# Frame kit for a 5-inch FPV racing quadcopter

**Who needs it**
- Club pilots who race by video link, crash often and mend at the track.
- We are a small specialist kit maker and sell through hobby dealers. Pilots fit their own motors, boards, camera and battery, so common sizes must fit.

**Volume, price and making**
- 2,000 kits a year.
- A cheap kit; cost matters a good deal.
- Our trade is routing flat sheet and packing kits. We have no budget for moulds, and our shop takes no carbon- or glass-fibre laminate.

**Must fit**
- Motor diagonal 230 mm, propellers 127 mm.
- Motors 28 mm across, M3 holes on 16 and 19 mm circles, shaft clip up to 6.5 mm.
- Two boards with M3 holes on a 30.5 mm square, 36 mm wide, 15 mm high on their soft mounts.
- Camera 28 mm wide and high, lens up to 16 mm across, two M2 holes in each side, 7 mm apart.
- Video aerial with a stem up to 7 mm; battery strap 20 mm wide.

**Targets**
- Bare frame no more than 105 g.
- Without propellers, fits a case pocket of 260 × 200 × 50 mm.
- At least 5 mm from any propeller tip to the body or the next propeller.
- Camera tilts upward from level to at least 50 degrees.
- Carries 14 N of thrust at each motor.
- The frame survives a 1.5 m drop.
- A pilot can change a broken arm at the track with one hand tool, leaving the boards in place.

**Environment**
- Outdoors, on grass and hard ground, sometimes damp.

## Design

## What the arms have to carry

Each motor pulls up with 14 N at the end of a long arm. This load sets the arm's section, and the 105 g limit works against it. Crashes are harsher, but they can't be settled on paper. The 1.5 m drop puts about 1.3 J into the bare frame (0.09 kg × 9.81 × 1.5), and a flying machine brings several times more.

## Four loose arms, not one plate

One plate with four arms has the fewest pieces. But one broken arm then scraps the whole plate, and the boards must come off it. I use four separate arms, pinched between a main plate on the belly and a clamp plate above it. Standoffs carry a top plate over the boards.

## A stretched X fits the case

On a square X of 230 mm diagonal, with the same arm ends, the frame is about 203 mm wide and misses the 200 mm pocket. I put the motors 138 mm apart across and 184 mm along, which still gives √(138² + 184²) = 230 mm. The frame measures about 174 × 228 mm. Neighbouring propellers clear each other by 138 − 127 = 11 mm, and the frame fits the pocket, so there is no need to narrow it further.

Each arm runs through a board screw, at 35 degrees to the fore-and-aft line. The screws that hold the boards then also clamp the arm roots.

## Sheet for a shop that cuts no carbon

Carbon-epoxy is the natural sheet, but this shop doesn't take it. Aluminium arms of the same shape and 4 mm thickness would weigh about 19 g each against 10 g, and the frame would go over the mass limit. Thinned to suit, they would stay bent after a crash and tilt the motor. For trial frames I choose phenolic laminate: 4 mm for the arms, 2 mm for the plates. It also insulates, so a loose board can't short against it.

Moulded arms would need tools that the maker won't buy. Routing makes every piece flat, cut from one side, with inside corners at the cutter's radius or more. One arm shape serves all four corners, with two turned over.

## The arm at its outer screw

The weakest section is at the outermost clamping screw, 70.2 mm from the motor axis. The arm is 12.6 mm wide and its hole 3.2 mm, so 14 × 70.2 / (9.4 × 4² / 6) gives 39 MPa. Phenolic sheet bears roughly 100 MPa in bending.

Stiffness is the poor side. With E near 8 GPa, the arm bends 14 × 70.2³ / (3 × 8,000 × 67.2) = 3.0 mm. That is 4.7 N/mm, and with about 37 g of motor, propeller and arm end it rings near 56 Hz. Arms of 5 mm would still bend 1.5 mm and add about 10 g, which spends most of the mass still allowed. I stay at 4 mm and carry this as the design's main weakness. The same outlines in carbon-epoxy of 55 GPa would bend 0.44 mm, so flying frames must be cut from that grade, and the maker has yet to say whether another shop may do it. Phenolic ones prove programs and fits, and must not fly.

## Holding an arm so that it can leave

Three M3 screws stand in line at 0, 12.2 and 23.5 mm along each arm. Taken between the first and the last, thrust presses the root against the main plate with 14 × 70.2 / 23.5 = 42 N, and the outer part against the clamp plate with 56 N. Both loads go into plate faces.

The first screw carries the boards and has to stay, so the arm has an open slot there. With the other two screws out and the board screw eased, the arm slides away. Its heel stands 0.2 mm from its neighbour's, so a sideways blow soon finds support there.

The front and rear heels stop 20.4 mm apart. This leaves a passage 4 mm high between the plates for the 20 mm strap, and the battery hangs under the belly.

## Motor ends

Four radial slots, 3.2 mm wide, take M3 screws on circles from 15 to 20 mm, which covers both patterns. A 7.5 mm hole clears the shaft clip. Two prongs reach 23 mm past the motor axis, 9 mm beyond the motor's rim, and take an end-on hit before the motor does.

## The height of the bay

The board screws are M3 × 30. After two plates, the arm and a 1.5 mm nut flange, 20.5 mm stands free: 15 mm for the boards and about 4 mm for a lock nut. Across, the standoffs leave 39.5 mm for the 36 mm boards. Standoffs of 28 mm leave 6 mm between the screw tips and the top plate.

The camera sets the same length. Its side plates span 34 mm, from the main plate to the top plate, with the pivot midway. A camera 28 mm high then clears the top plate at every tilt if its case reaches no more than √(17² − 14²) = 9.6 mm from the pivot, fore or aft. Standoffs of 25 mm would cut that to 6.7 mm.

## Camera plates without screws of their own

Brackets would add screws and mass. Instead, each 2 mm camera plate has a tab at both ends, in slots in the main plate's fingers and the top plate. It is cut 34.1 mm high for the 34.0 mm gap, so the top screws pinch it. The gap varies with sheet thickness, so the height must follow each lot. The bay is 28.5 mm wide. An arc slot, 7 mm from the pivot, gives 0 to 60 degrees of tilt.

## Bought parts and assembly

Standoffs, eight M3 press nuts and sixteen button-head screws are bought. Every screw takes a 2 mm hex key, and goes in with medium thread lock at 0.8 N m.

1. Press four nuts into the main plate and four into the clamp plate, flanges away from the arms.
2. Join the plates with the board screws, one turn loose.
3. Slide in each arm and start its outer screw.
4. Fit the standoffs, then tighten all.
5. Turn the frame over, push in the camera plates and screw down the top plate.

The kit has no wiring. The pilot's motor leads run along the arms, and the aerial leaves through an 8 mm hole in the top plate.

## Check against the brief

- **Diagonal, motors, boards, strap, aerial:** met.
- **Mass:** met, about 90 g in phenolic laminate and 95 g in carbon-epoxy.
- **Case pocket:** met with battery and aerial off, about 228 × 174 × 41 mm.
- **Propeller clearance:** met; at the propellers' own height the least is 6.5 mm, at the camera plates' noses. Seen from above, the lobes of the main and clamp plates come within 0.4 mm of the tips (70.2 − 6.3 − 63.5), but they lie lower: a propeller 7 mm or more above the arm clears them by 5 mm.
- **Camera tilt:** met at 60 degrees, for cameras within the case depth above, which the maker must still confirm. A 16 mm lens passes the top plate's horns, 19.6 mm apart.
- **Thrust:** the arm's 39 MPa, up to doubled at the hole's edge, is below the sheet's static strength, but fatigue and the plates that join the arms aren't worked out here and must be before release, and the 3 mm bend and the 56 Hz ringing may upset the flight controller. Missed for flight: phenolic frames must not fly, and carbon-epoxy ones are to be tested.
- **1.5 m drop:** likely missed in phenolic: an arm that lands first breaks at about 36 N and 7.7 mm, after ½ × 36 × 0.0077 = 0.14 J of the 1.3 J. Carbon-epoxy arms are needed, and are to be tested.
- **Arm change:** met for the frame's own screws, with one hex key and the boards in place. For a front arm, the top plate and camera plates come off first. The motor moves too, so its screws must take the same key.
- **Damp:** to be tested; the cut edges are bare and must be sealed.
- **Cost:** not costed; sheet, routing and bought parts must be priced for 2,000 kits a year.

Other weak spots are in the top plate: 1.4 mm of sheet round each standoff hole and 1.5 mm outside each tab slot. The camera plates end 6 mm ahead of the pivot, so a longer lens stands exposed. Before release, the ears and slot edges must be widened, and the kit must state the lens length it guards.

design.py (build123d, millimetres) builds the pieces and their assembly, and ends with product, the parts list, where each made piece names the folder of its shop programs. Its other words: bodies: what moves as one, the first standing still; joins: how the copies of a body hold; joints: a tree, each at 0 in the pose drawn; order: each copy with the way it comes from, and how far; part_of: the larger machine; yearly: how many are made in a year; spec: the ratings, loads, sizes and flows of such a product; tolerances: datums, sizes and fits that matter, by piece.

FILE: design.py
"""X5V2-230 FPV quadcopter frame, lying on its top plate with the camera end toward -Y."""

from math import cos, pi, radians, sin, sqrt, tan

from build123d import *


CARBON = "carbon-epoxy sheet T300 3K, matt twill faces, plies 0/90"  # the 0 degree fibres run along each piece's X
LAMINATE = "phenolic laminate"
ARM_T = 4
PLATE_T = 2
CORNER_R = 1  # windows and tips

# Layout: each arm runs outward from its stack screw
WHEELBASE = 230
STACK_PITCH = 30.5  # flight controller standard, M3 on a square
ARM_ANGLE = 35  # off the fore-and-aft line
ARM_W = 12.6
STANDOFF_AT = 12.2  # along the arm
ARM_NUT_AT = 23.5
SCREW_HOLE_D = 3.2

# Motor pad, measured from the motor's axis
SHAFT_HOLE_D = 7.5
MOTOR_SLOT_W = 3.2  # 22xx motor base standard, M3 at 16 and 19
MOTOR_SLOT_FROM, MOTOR_SLOT_TO = 7.5, 10
MOTOR_SLOT_ANGLE = 45
FLARE_L = 26  # the shank starts to widen here
PAD_SHOULDER = (-5.1, 13.6)
PAD_PEAK = (5.2, 14)
PAD_CORNER_R = 1.5
SCALLOP_R = 6.5
PRONG_L, PRONG_TIP_Y, PRONG_R = 23, 6.1, 110
FORK_W, FORK_FROM = 7.8, 9.5

# Arm root: the heels face each other in pairs, and leave a way for the battery strap
HEEL_GAP, HEEL_CORNER_R = 0.2, 0.3
ROOT_SLOT_L = 12  # open toward the root, so that an arm slides off its stack screw and the boards stay
STRAP_WAY = 20.4  # for a 20 mm strap

# Main plate and clamp plate
BODY_L = 46
WAIST_W, WAIST_R = 38.4, 37
WAIST_BLEND_R = 10
LOBE_ROOT_R = 2
WINDOW_FIELD, RIB_W, RIB_ANGLE = 20, 2.8, 45
FINGER_TIP_Y, FINGER_TIP_R, FINGER_TAPER = -41.5, 1.9, 13
THROAT_R, CROTCH_R = 5, 1.4
CAMERA_BAY = 28.5  # full-size FPV camera standard, 28 to 28.5 wide
TAB_Y, TAB_L = -33.4, 7
TAB_PLAY = 0.05  # over the measured sheet
TAB_SLOT_L, TAB_SLOT_W = 8.6, PLATE_T + TAB_PLAY  # a push fit: the tab's four corners bear in the round ends
TAB_LEAD = 0.3  # lead-in on the tabs and on the slots' inner mouths

# Top plate
EAR_R = 3
TOP_WAIST_R = 52  # from the rear ears to the front ears, its middle
TOP_BACK_R = 80  # the rear edge bows out round the aerial hole
CHEEK_ANGLE, CHEEK_SWEEP, CHEEK_R = 62, 52, 11  # the hollow ahead of each front ear
TEMPLE_L, HORN_KNEE_R = 4, 7
HORN_TIP, HORN_TIP_R = (9.8, -45.3), 0.8
LENS_BAY_Y = -34.7
SIDE_WINDOW = [(0.8, -26.8), (9.5, -18.5), (6.6, -9.4), (1.6, -18.1)]
MID_WINDOW_TIP_Y, MID_WINDOW_ANGLE = -17.2, 25
MID_WINDOW_BASE_Y = -4
AERIAL_HOLE_D, AERIAL_Y = 8, 24  # the video aerial's way out

# Camera plate: x is the frame's y, y rises from the top plate
CAMERA_PLATE_PINCH = 0.1
PIVOT = (-40, 17)  # the camera's tilt axis, midway between main plate and top plate
NOSE, NOSE_R = (-46.8, 17), 5.5
SHOULDER_X, TOE_X, TOE_H = -41.8, -40.2, 2.5
HOLLOW, HOLLOW_R = (-35.5, 8), 3
FOOT_X, BACK_KNEE_Y, BACK_KNEE_R = -25.5, 25, 10
BACK_X = -28  # a shoulder behind the tab, so that the plate stands by itself; it passes arm and clamp plate by 0.2
CAMERA_SCREW_D = 2.2  # M2 clearance
TILT_SLOT_R, TILT_FROM, TILT_TO = 7, 0, 60  # a screw behind the pivot locks the lens at this tilt toward the top plate
RELIEF_D = 1.2  # lets the shoulders seat beside the tabs

# Bought: round standoffs, tapped M3 at both ends, with a diamond knurl
STANDOFF_D, STANDOFF_L = 5, 28
STANDOFF_CHAMFER = 0.2
KNURL_TEETH, KNURL_HELIX = 20, 30
KNURL_DEPTH, KNURL_FILL = 0.06, 0.95  # shallow diamonds that stand a little apart
KNURL_LAND = 0.5  # plain at each end
THREAD_D, THREAD_PITCH = 3, 0.5
TAP_DRILL_D = THREAD_D - THREAD_PITCH
THREAD_DEPTH, TAP_DRILL_DEPTH = 8.5, 10.5
THREAD_LEAD = 0.1  # countersink beyond the thread's crest
DRILL_POINT = 140

# Bought: ISO 7380 M3 button heads and M3 press nuts
HEAD_D, HEAD_H, HEAD_RIM_H, HEAD_FLAT_D = 5.7, 1.65, 0.25, 2.6
SOCKET_AF, SOCKET_DEPTH = 2, 1.1
SCREW_TIP = 0.35
ARM_SCREW_L = 10
STANDOFF_SCREW_L, STACK_SCREW_L, TOP_SCREW_L = 14, 30, 8  # the stack screws leave 20.5 for two boards on grommets and a lock nut
NUT_D, NUT_H = 6.5, 1.5
NUT_SEAT_D, NUT_SHANK_L = 4.2, 1.6
NUT_SERRATION_D = 4.6  # the shank's teeth cut their own grooves in the seat; it is drawn at the seat's size
NUT_EDGE = 0.2

# Levels
TOP_PLATE_Z = HEAD_H
STANDOFF_Z = TOP_PLATE_Z + PLATE_T
CLAMP_PLATE_Z = STANDOFF_Z + STANDOFF_L
ARM_Z = CLAMP_PLATE_Z + PLATE_T
MAIN_PLATE_Z = ARM_Z + ARM_T
BELLY_Z = MAIN_PLATE_Z + PLATE_T

# Places in the +X +Y quarter
ROOT = Vector(STACK_PITCH / 2, STACK_PITCH / 2)
ALONG = Vector(sin(radians(ARM_ANGLE)), cos(radians(ARM_ANGLE)))
ACROSS = Vector(ALONG.Y, -ALONG.X)
MOTOR_AT = sqrt((WHEELBASE / 2) ** 2 - ROOT.dot(ACROSS) ** 2) - ROOT.dot(ALONG)
CAMERA_PLATE_X = (CAMERA_BAY + PLATE_T) / 2
CAMERA_PLATE_H = MAIN_PLATE_Z - STANDOFF_Z + CAMERA_PLATE_PINCH
CAMERA_PLATE_Z = STANDOFF_Z - CAMERA_PLATE_PINCH / 2
QUARTERS = [(1, 1), (-1, 1), (-1, -1), (1, -1)]


def on_arm(along, across=0):
    return ROOT + ALONG * along + ACROSS * across


def on_arms(along):
    """The same place on all four arms."""
    return [(sx * on_arm(along).X, sy * on_arm(along).Y) for sx, sy in QUARTERS]


def beside_axis(across, y):
    """Where a line beside an arm's axis crosses y."""
    start = on_arm(0, across)
    return start + ALONG * ((y - start.Y) / ALONG.Y)


def arm_edge(side, y):
    """Where an arm's outer (1) or inner (-1) edge crosses y."""
    return beside_axis(side * ARM_W / 2, y)


def corners(sketch, *points):
    """The sketch's vertex nearest to each point."""
    return [sketch.vertices().sort_by_distance(Vector(point))[0] for point in points]


def both_sides(x, y):
    return [(x, y), (-x, y)]


def arm_outline():
    """An arm along X, with its stack screw at the origin."""
    frame = Plane(origin=ROOT, x_dir=ALONG, z_dir=(0, 0, 1))
    heel = [frame.to_local_coords(Vector(p)) for p in (arm_edge(-1, BODY_L / 2), (HEEL_GAP / 2, BODY_L / 2), (HEEL_GAP / 2, STRAP_WAY / 2), arm_edge(1, STRAP_WAY / 2))]
    mouth = [frame.to_local_coords(beside_axis(side * SCREW_HOLE_D / 2, STRAP_WAY / 2)) for side in (1, -1)]
    flare, shoulder, peak, tip = (Vector(MOTOR_AT + x, y) for x, y in ((-FLARE_L, ARM_W / 2), PAD_SHOULDER, PAD_PEAK, (PRONG_L, PRONG_TIP_Y)))
    with BuildSketch() as outline:
        with BuildLine():
            TangentArc(flare, shoulder, tangent=(1, 0))
            RadiusArc(shoulder, peak, -SCALLOP_R)
            RadiusArc(peak, tip, PRONG_R)
            mirror(about=Plane.XZ)
            Line(tip, (tip.X, -tip.Y))
            Polyline(flare, *heel, (flare.X, -flare.Y))
        make_face()
        with Locations((MOTOR_AT + PRONG_L, 0)):
            SlotOverall(2 * (PRONG_L - FORK_FROM), FORK_W, mode=Mode.SUBTRACT)
        for side in (1, -1):
            fillet(corners(outline, (shoulder.X, side * shoulder.Y), (peak.X, side * peak.Y)), PAD_CORNER_R)
            fillet(corners(outline, (tip.X, side * tip.Y), (tip.X, side * FORK_W / 2)), CORNER_R)
        fillet(corners(outline, heel[0]), LOBE_ROOT_R)
        fillet(corners(outline, *heel[1:3]), HEEL_CORNER_R)
        fillet(corners(outline, heel[3]), CORNER_R)
        SlotCenterPoint((-ROOT_SLOT_L / 2, 0), (0, 0), SCREW_HOLE_D, mode=Mode.SUBTRACT)
        fillet(corners(outline, *mouth), HEEL_CORNER_R)
    return outline.sketch


def make_arm():
    with BuildPart() as arm:
        extrude(arm_outline(), amount=ARM_T)
        with Locations((STANDOFF_AT, 0), (ARM_NUT_AT, 0)):
            Hole(SCREW_HOLE_D / 2)
        with Locations((MOTOR_AT, 0)):
            Hole(SHAFT_HOLE_D / 2)
        with BuildSketch():
            with Locations((MOTOR_AT, 0)):
                with PolarLocations((MOTOR_SLOT_FROM + MOTOR_SLOT_TO) / 2, 4, MOTOR_SLOT_ANGLE):
                    SlotCenterToCenter(MOTOR_SLOT_TO - MOTOR_SLOT_FROM, MOTOR_SLOT_W)
        extrude(amount=ARM_T, mode=Mode.SUBTRACT)
    return arm.part


def cross_outline(fingers):
    """The waisted, four-lobed outline of main plate and clamp plate, with or without the camera fingers."""
    waist = Vector(WAIST_W / 2 + WAIST_R, 0)
    offset = waist - on_arm(0, ARM_W / 2)
    hip = on_arm(offset.dot(ALONG) - sqrt(WAIST_R**2 - offset.dot(ACROSS) ** 2), ARM_W / 2)
    notch = arm_edge(-1, BODY_L / 2)
    taper = radians(FINGER_TAPER)
    tip_half, tip_y = FINGER_TIP_R * cos(taper), FINGER_TIP_Y - FINGER_TIP_R * sin(taper)
    base_half = tip_half + (-BODY_L / 2 - tip_y) * tan(taper)
    with BuildSketch() as outline:
        with BuildLine():
            TangentArc((WAIST_W / 2, 0), hip, tangent=(0, 1))
            Line(hip, on_arm(ARM_NUT_AT, ARM_W / 2))
            TangentArc(on_arm(ARM_NUT_AT, ARM_W / 2), on_arm(ARM_NUT_AT, -ARM_W / 2), tangent=ALONG)
            Polyline(on_arm(ARM_NUT_AT, -ARM_W / 2), notch, (0, BODY_L / 2), (0, 0), (WAIST_W / 2, 0))
        make_face()
        mirror(about=Plane.XZ)
        mirror(about=Plane.YZ)
        if fingers:
            with Locations(*both_sides(CAMERA_PLATE_X, 0)):
                Polygon((-base_half, -BODY_L / 2), (-tip_half, tip_y), (tip_half, tip_y), (base_half, -BODY_L / 2), align=None)
            with Locations(*both_sides(CAMERA_PLATE_X, FINGER_TIP_Y)):
                Circle(FINGER_TIP_R)
            fillet(corners(outline, *both_sides(CAMERA_PLATE_X - base_half, -BODY_L / 2)), THROAT_R)
            fillet(corners(outline, *both_sides(arm_edge(-1, -TAB_Y).X, TAB_Y)), CROTCH_R)
        else:
            fillet(corners(outline, *both_sides(notch.X, -notch.Y)), LOBE_ROOT_R)
        fillet(corners(outline, *both_sides(notch.X, notch.Y)), LOBE_ROOT_R)
        fillet(corners(outline, *both_sides(hip.X, hip.Y), *both_sides(hip.X, -hip.Y)), WAIST_BLEND_R)
    return outline.sketch


def cross_windows():
    """Four triangles that leave an X of ribs."""
    with BuildSketch() as windows:
        Rectangle(WINDOW_FIELD, WINDOW_FIELD)
        for angle in (RIB_ANGLE, -RIB_ANGLE):
            Rectangle(2 * WINDOW_FIELD, RIB_W, rotation=angle, mode=Mode.SUBTRACT)
        fillet(windows.vertices(), CORNER_R)
    return windows.sketch


def tab_slots():
    with BuildSketch() as slots:
        with Locations(*both_sides(CAMERA_PLATE_X, TAB_Y)):
            SlotOverall(TAB_SLOT_L, TAB_SLOT_W, rotation=90)
    return slots.sketch


def slot_mouths(face):
    """The rims of the two tab slots in a plate's face."""
    return [edge for x, y in both_sides(CAMERA_PLATE_X, TAB_Y) for edge in face.inner_wires().sort_by_distance((x, y, 0))[0].edges()]


def make_main_plate():
    with BuildPart() as plate:
        extrude(cross_outline(fingers=True), amount=PLATE_T)
        extrude(cross_windows(), amount=PLATE_T, mode=Mode.SUBTRACT)
        extrude(tab_slots(), amount=PLATE_T, mode=Mode.SUBTRACT)
        chamfer(slot_mouths(plate.faces().sort_by(Axis.Z)[0]), TAB_LEAD)
        with Locations(*on_arms(0), *on_arms(STANDOFF_AT)):
            Hole(SCREW_HOLE_D / 2)
        with Locations(*on_arms(ARM_NUT_AT)):
            Hole(NUT_SEAT_D / 2)
    return plate.part


def make_clamp_plate():
    with BuildPart() as plate:
        extrude(cross_outline(fingers=False), amount=PLATE_T)
        extrude(cross_windows(), amount=PLATE_T, mode=Mode.SUBTRACT)
        with Locations(*on_arms(STANDOFF_AT), *on_arms(ARM_NUT_AT)):
            Hole(SCREW_HOLE_D / 2)
        with Locations(*on_arms(0)):  # seats of the stack nuts
            Hole(NUT_SEAT_D / 2)
    return plate.part


def top_outline():
    """An ear at each standoff, a waist between them, and two horns that guard the lens."""
    ear = on_arm(STANDOFF_AT)
    waist = Vector(ear.X + sqrt((TOP_WAIST_R + EAR_R) ** 2 - ear.Y**2), 0)
    flank = ear + (waist - ear).normalized() * EAR_R
    cheek = Vector(ear.X, -ear.Y) + Vector(EAR_R, 0).rotate(Axis.Z, -CHEEK_ANGLE)
    bow = Vector(0, ear.Y - sqrt((TOP_BACK_R - EAR_R) ** 2 - ear.X**2))
    back, nape = bow.Y + TOP_BACK_R, ear + (ear - bow).normalized() * EAR_R
    with BuildSketch() as outline:
        with BuildLine():
            RadiusArc((0, back), nape, TOP_BACK_R)
            RadiusArc(nape, flank, EAR_R)
            RadiusArc(flank, (flank.X, -flank.Y), -TOP_WAIST_R)
            RadiusArc((flank.X, -flank.Y), cheek, EAR_R)
            hollow = JernArc(cheek, Vector(0, -1).rotate(Axis.Z, -CHEEK_ANGLE), CHEEK_R, CHEEK_SWEEP)
            knee = hollow @ 1 + (hollow % 1) * TEMPLE_L
            Polyline(hollow @ 1, knee, HORN_TIP)
            TangentArc((0, LENS_BAY_Y), HORN_TIP, tangent=(1, 0))
            Line((0, LENS_BAY_Y), (0, back))
        make_face()
        fillet(corners(outline, knee), HORN_KNEE_R)
        fillet(corners(outline, HORN_TIP), HORN_TIP_R)
        mirror(about=Plane.YZ)
    return outline.sketch


def make_top_plate():
    mid_half = (MID_WINDOW_BASE_Y - MID_WINDOW_TIP_Y) * tan(radians(MID_WINDOW_ANGLE))
    with BuildPart() as plate:
        extrude(top_outline(), amount=PLATE_T)
        with BuildSketch() as windows:
            Polygon(*SIDE_WINDOW, align=None)
            mirror(about=Plane.YZ)
            Polygon((0, MID_WINDOW_TIP_Y), *both_sides(mid_half, MID_WINDOW_BASE_Y), align=None)
            fillet(windows.vertices(), CORNER_R)
        extrude(amount=PLATE_T, dir=(0, 0, 1), mode=Mode.SUBTRACT)
        extrude(tab_slots(), amount=PLATE_T, mode=Mode.SUBTRACT)
        chamfer(slot_mouths(plate.faces().sort_by(Axis.Z)[-1]), TAB_LEAD)
        with Locations(*on_arms(STANDOFF_AT)):
            Hole(SCREW_HOLE_D / 2)
        with Locations((0, AERIAL_Y)):
            Hole(AERIAL_HOLE_D / 2)
    return plate.part


def make_camera_plate():
    front, back, high = TAB_Y - TAB_L / 2, TAB_Y + TAB_L / 2, CAMERA_PLATE_H
    shoulder, toe = (SHOULDER_X, high), (TOE_X, TOE_H)
    with BuildPart() as plate:
        with BuildSketch() as outline:
            with BuildLine():
                Polyline(shoulder, NOSE, HOLLOW, toe, (TOE_X, 0), (FOOT_X, 0), (BACK_X, BACK_KNEE_Y), (BACK_X, high), close=True)
            make_face()
            fillet(corners(outline, NOSE), NOSE_R)
            fillet(corners(outline, HOLLOW), HOLLOW_R)
            fillet(corners(outline, (BACK_X, BACK_KNEE_Y)), BACK_KNEE_R)
            fillet(corners(outline, shoulder, toe), CORNER_R)
            with Locations((TAB_Y, -PLATE_T / 2), (TAB_Y, high + PLATE_T / 2)):
                Rectangle(TAB_L, PLATE_T)
            with Locations(*[(x, y) for x in (front - RELIEF_D / 2, back + RELIEF_D / 2) for y in (0, high)]):
                Circle(RELIEF_D / 2, mode=Mode.SUBTRACT)
            chamfer(corners(outline, *[(x, y) for x in (front, back) for y in (-PLATE_T, high + PLATE_T)]), TAB_LEAD)
        extrude(amount=PLATE_T, dir=(0, 0, 1))
        with Locations(PIVOT):
            Hole(CAMERA_SCREW_D / 2)
        with BuildSketch():
            with BuildLine():
                track = CenterArc(PIVOT, TILT_SLOT_R, TILT_FROM, TILT_TO - TILT_FROM)
            SlotArc(track, CAMERA_SCREW_D)
        extrude(amount=PLATE_T, dir=(0, 0, 1), mode=Mode.SUBTRACT)
    return plate.part


def knurl_tooth(foot, wide, long):
    """One diamond of the knurl, pointing along X."""
    with BuildPart() as tooth:
        with BuildSketch(Plane.YZ.offset(foot)) as diamond:
            Polygon((wide / 2, 0), (0, long / 2), (-wide / 2, 0), (0, -long / 2))
        loft([diamond.sketch.face(), Vertex(STANDOFF_D / 2, 0, 0)], ruled=True)
    return tooth.part


def make_standoff():
    mouth, bore, major = THREAD_D / 2 + THREAD_LEAD, TAP_DRILL_D / 2, THREAD_D / 2
    point = TAP_DRILL_DEPTH + bore / tan(radians(DRILL_POINT / 2))
    rim, core, half_pitch = STANDOFF_D / 2, STANDOFF_D / 2 - KNURL_DEPTH, pi / KNURL_TEETH
    rise = core * half_pitch / tan(radians(KNURL_HELIX))
    rows = int((STANDOFF_L - 2 * KNURL_LAND) / rise) - 1
    tooth = knurl_tooth(core * cos(half_pitch), 2 * core * sin(half_pitch) * KNURL_FILL, 2 * rise * KNURL_FILL)
    with BuildPart() as standoff:
        with BuildSketch(Plane.XZ):
            Polygon(
                (0, point), (bore, TAP_DRILL_DEPTH), (bore, THREAD_DEPTH), (major, THREAD_DEPTH), (major, THREAD_LEAD), (mouth, 0),
                (rim - STANDOFF_CHAMFER, 0), (rim, STANDOFF_CHAMFER), (rim, KNURL_LAND), (core, KNURL_LAND), (core, STANDOFF_L / 2), (0, STANDOFF_L / 2),
                align=None,
            )
            mirror(about=Plane.ZX.offset(STANDOFF_L / 2))
        revolve(axis=Axis.Z)
        with Locations(*[Pos(Z=STANDOFF_L / 2 + (row - (rows - 1) / 2) * rise) * Rot(Z=row * 180 / KNURL_TEETH) for row in range(rows)]):
            with PolarLocations(0, KNURL_TEETH):
                add(tooth)
    return standoff.part


def button_screw(length):
    with BuildPart() as screw:
        with BuildSketch(Plane.XZ):
            with BuildLine():
                Polyline((HEAD_FLAT_D / 2, HEAD_H), (0, HEAD_H), (0, -length), (THREAD_D / 2 - SCREW_TIP, -length), (THREAD_D / 2, SCREW_TIP - length), (THREAD_D / 2, 0), (HEAD_D / 2, 0), (HEAD_D / 2, HEAD_RIM_H))
                RadiusArc((HEAD_D / 2, HEAD_RIM_H), (HEAD_FLAT_D / 2, HEAD_H), -HEAD_D / 2)
            make_face()
        revolve(axis=Axis.Z)
        with BuildSketch(Plane.XY.offset(HEAD_H)):
            RegularPolygon(SOCKET_AF / 2, 6, major_radius=False)
        extrude(amount=-SOCKET_DEPTH, mode=Mode.SUBTRACT)
    return screw.part


def make_press_nut():
    with BuildPart() as nut:
        Cylinder(NUT_D / 2, NUT_H, align=(Align.CENTER, Align.CENTER, Align.MIN))
        chamfer(nut.edges().sort_by(Axis.Z)[-1], NUT_EDGE)
        Cylinder(NUT_SEAT_D / 2, NUT_SHANK_L, align=(Align.CENTER, Align.CENTER, Align.MAX))
        Hole(THREAD_D / 2)
    return nut.part


def arm_place(sx, sy):
    """Two of the arms lie turned over, so that all heels point to the centre line."""
    over = sx != sy
    return Plane(origin=(sx * ROOT.X, sy * ROOT.Y, ARM_Z + ARM_T * over), x_dir=(sx * ALONG.X, sy * ALONG.Y), z_dir=(0, 0, -1 if over else 1)).location


if __name__ == "__main__":
    arm, camera_plate, standoff, nut = make_arm(), make_camera_plate(), make_standoff(), make_press_nut()
    arm_screw, standoff_screw, stack_screw, top_screw = map(button_screw, (ARM_SCREW_L, STANDOFF_SCREW_L, STACK_SCREW_L, TOP_SCREW_L))
    OVER = Rot(180, 0, 0)
    assembly = Compound(children=[
        Pos(0, 0, MAIN_PLATE_Z) * make_main_plate(),  # Main plate-1
        Pos(0, 0, CLAMP_PLATE_Z) * make_clamp_plate(),  # Clamp plate-1
        Pos(0, 0, TOP_PLATE_Z) * make_top_plate(),  # Top plate-1
        *[arm_place(sx, sy) * arm for sx, sy in QUARTERS],  # Arm
        *[Plane.YZ.location * Pos(0, CAMERA_PLATE_Z, side * CAMERA_PLATE_X - PLATE_T / 2) * camera_plate for side in (1, -1)],  # Camera plate
        *[Pos(x, y, STANDOFF_Z) * standoff for x, y in on_arms(STANDOFF_AT)],  # Standoff
        *[Pos(x, y, BELLY_Z) * nut for x, y in on_arms(ARM_NUT_AT)],  # Arm nut
        *[Pos(x, y, CLAMP_PLATE_Z) * OVER * nut for x, y in on_arms(0)],  # Stack nut
        *[Pos(x, y, CLAMP_PLATE_Z) * OVER * arm_screw for x, y in on_arms(ARM_NUT_AT)],  # Arm screw
        *[Pos(x, y, BELLY_Z) * standoff_screw for x, y in on_arms(STANDOFF_AT)],  # Standoff screw
        *[Pos(x, y, BELLY_Z) * stack_screw for x, y in on_arms(0)],  # Stack screw
        *[Pos(x, y, TOP_PLATE_Z) * OVER * top_screw for x, y in on_arms(STANDOFF_AT)],  # Top screw
    ])


def four(piece):
    return [f"{piece}-{n}" for n in range(1, len(QUARTERS) + 1)]


def hole_pattern(points):
    """Routed laminate: each hole lies within 0.05 of its place."""
    return {"features": [{"at": [x, y, PLATE_T / 2], "position": 0.1} for x, y in points]}


UP, DOWN = [0, 0, 1], [0, 0, -1]
THRUST = 14  # newtons from one motor, toward the top plate's side
TWILL, DARK_TWILL = "#666769 plastic", "#303132 plastic"
PRESS_NUT = {
    "bought": f"press nut M{THREAD_D} for laminate, flange {NUT_D} x {NUT_H}, knurled shank {NUT_SERRATION_D} x {NUT_SHANK_L}, for a {NUT_SEAT_D} hole",
    "material": "steel",
    "finish": "zinc steel",
    "grams": 0.4,
    "threads": [{"male": False, "d": THREAD_D, "pitch": THREAD_PITCH, "from": [0, 0, NUT_H], "to": [0, 0, -NUT_SHANK_L]}],
}

# The kit is the bare frame: motors, propellers, boards, camera and battery are the buyer's, so it has no axis, drive or cable.
product = {
    "name": "X5V2-230 FPV quadcopter frame",
    "yearly": 2000,
    "part_of": "FPV racing quadcopter",
    "pieces": {
        "Main plate": {"folder": "main_plate", "material": LAMINATE, "finish": TWILL},
        "Clamp plate": {"folder": "clamp_plate", "material": LAMINATE, "finish": TWILL},
        "Top plate": {"folder": "top_plate", "material": LAMINATE, "finish": DARK_TWILL},
        "Arm": {"folder": "arm", "material": LAMINATE, "finish": TWILL},
        "Camera plate": {"folder": "camera_plate", "material": LAMINATE, "finish": DARK_TWILL},
        "Standoff": {
            "bought": f"round knurled standoff M{THREAD_D} x {STANDOFF_L}, female-female, outside {STANDOFF_D}, aluminium, red anodised",
            "material": "aluminium 6061-T6",
            "finish": "red anodised",
            "grams": 1.1,
            "threads": [
                {"male": False, "d": THREAD_D, "pitch": THREAD_PITCH, "from": [0, 0, mouth], "to": [0, 0, end]}
                for mouth, end in ((0, THREAD_DEPTH), (STANDOFF_L, STANDOFF_L - THREAD_DEPTH))
            ],
        },
        "Arm nut": PRESS_NUT,
        "Stack nut": PRESS_NUT,
        "Arm screw": {"bought": f"ISO7380 M3x{ARM_SCREW_L}", "finish": "blackened steel"},
        "Standoff screw": {"bought": f"ISO7380 M3x{STANDOFF_SCREW_L}", "finish": "blackened steel"},
        "Stack screw": {"bought": f"ISO7380 M3x{STACK_SCREW_L}", "finish": "blackened steel"},
        "Top screw": {"bought": f"ISO7380 M3x{TOP_SCREW_L}", "finish": "blackened steel"},
    },
    "bodies": {"frame": ["Main plate-1"]},
    # The top screws pinch the camera plates by their four shoulders between main plate and top plate.
    "joins": [
        *[[nut, "Main plate-1", "press"] for nut in four("Arm nut")],
        *[[nut, "Clamp plate-1", "press"] for nut in four("Stack nut")],
    ],
    "joints": [],
    # All sixteen screws are class 10.9, and go in with medium thread lock at 0.8 N m.
    # The main plate is held outer face up, so that its screws hang by their heads. The stack screws tie the clamp plate to it, one turn loose.
    # Each arm slides in between the two until its root slot stops on the stack screw, and takes its arm screw before the next one comes.
    # With the standoffs on, all is tightened, and the frame is turned over for camera plates and top plate.
    "order": [
        {"put": ["Main plate-1"]},
        {"put": four("Arm nut"), "from": UP, "travel": 10},
        {"group": "clamp", "steps": [{"put": ["Clamp plate-1"]}, {"put": four("Stack nut"), "from": DOWN, "travel": 10}]},
        {"put": ["@clamp"], "from": DOWN, "travel": 10},
        {"put": four("Stack screw"), "from": UP, "travel": 40},
        *[
            step
            for arm, screw, (sx, sy) in zip(four("Arm"), four("Arm screw"), QUARTERS)
            for step in ({"put": [arm], "from": [sx * ALONG.X, sy * ALONG.Y, 0], "travel": 45}, {"put": [screw], "from": DOWN, "travel": 20})
        ],
        {"put": four("Standoff screw"), "from": UP, "travel": 20},
        {"put": four("Standoff"), "from": DOWN, "travel": 25},
        {"put": ["Camera plate-1", "Camera plate-2"], "from": DOWN, "travel": 40},
        {"put": ["Top plate-1"], "from": DOWN, "travel": 10},
        {"put": four("Top screw"), "from": DOWN, "travel": 15},
    ],
    "tolerances": {
        "Arm": hole_pattern([(STANDOFF_AT, 0), (ARM_NUT_AT, 0)]),
        "Top plate": hole_pattern(on_arms(STANDOFF_AT)),
        "Main plate": hole_pattern(on_arms(0) + on_arms(STANDOFF_AT) + on_arms(ARM_NUT_AT)),
        "Clamp plate": hole_pattern(on_arms(0) + on_arms(STANDOFF_AT) + on_arms(ARM_NUT_AT)),
    },
    "spec": {
        "size": [173, 227, None],
        "grams": 95,
        "drop_mm": 1500,
        "mates": [["Main plate-1", f"holes {STACK_PITCH}"]],
        "loads": [{"on": arm, "newtons": THRUST, "way": DOWN, "at": [x, y, ARM_Z]} for arm, (x, y) in zip(four("Arm"), on_arms(MOTOR_AT))],
    },
}
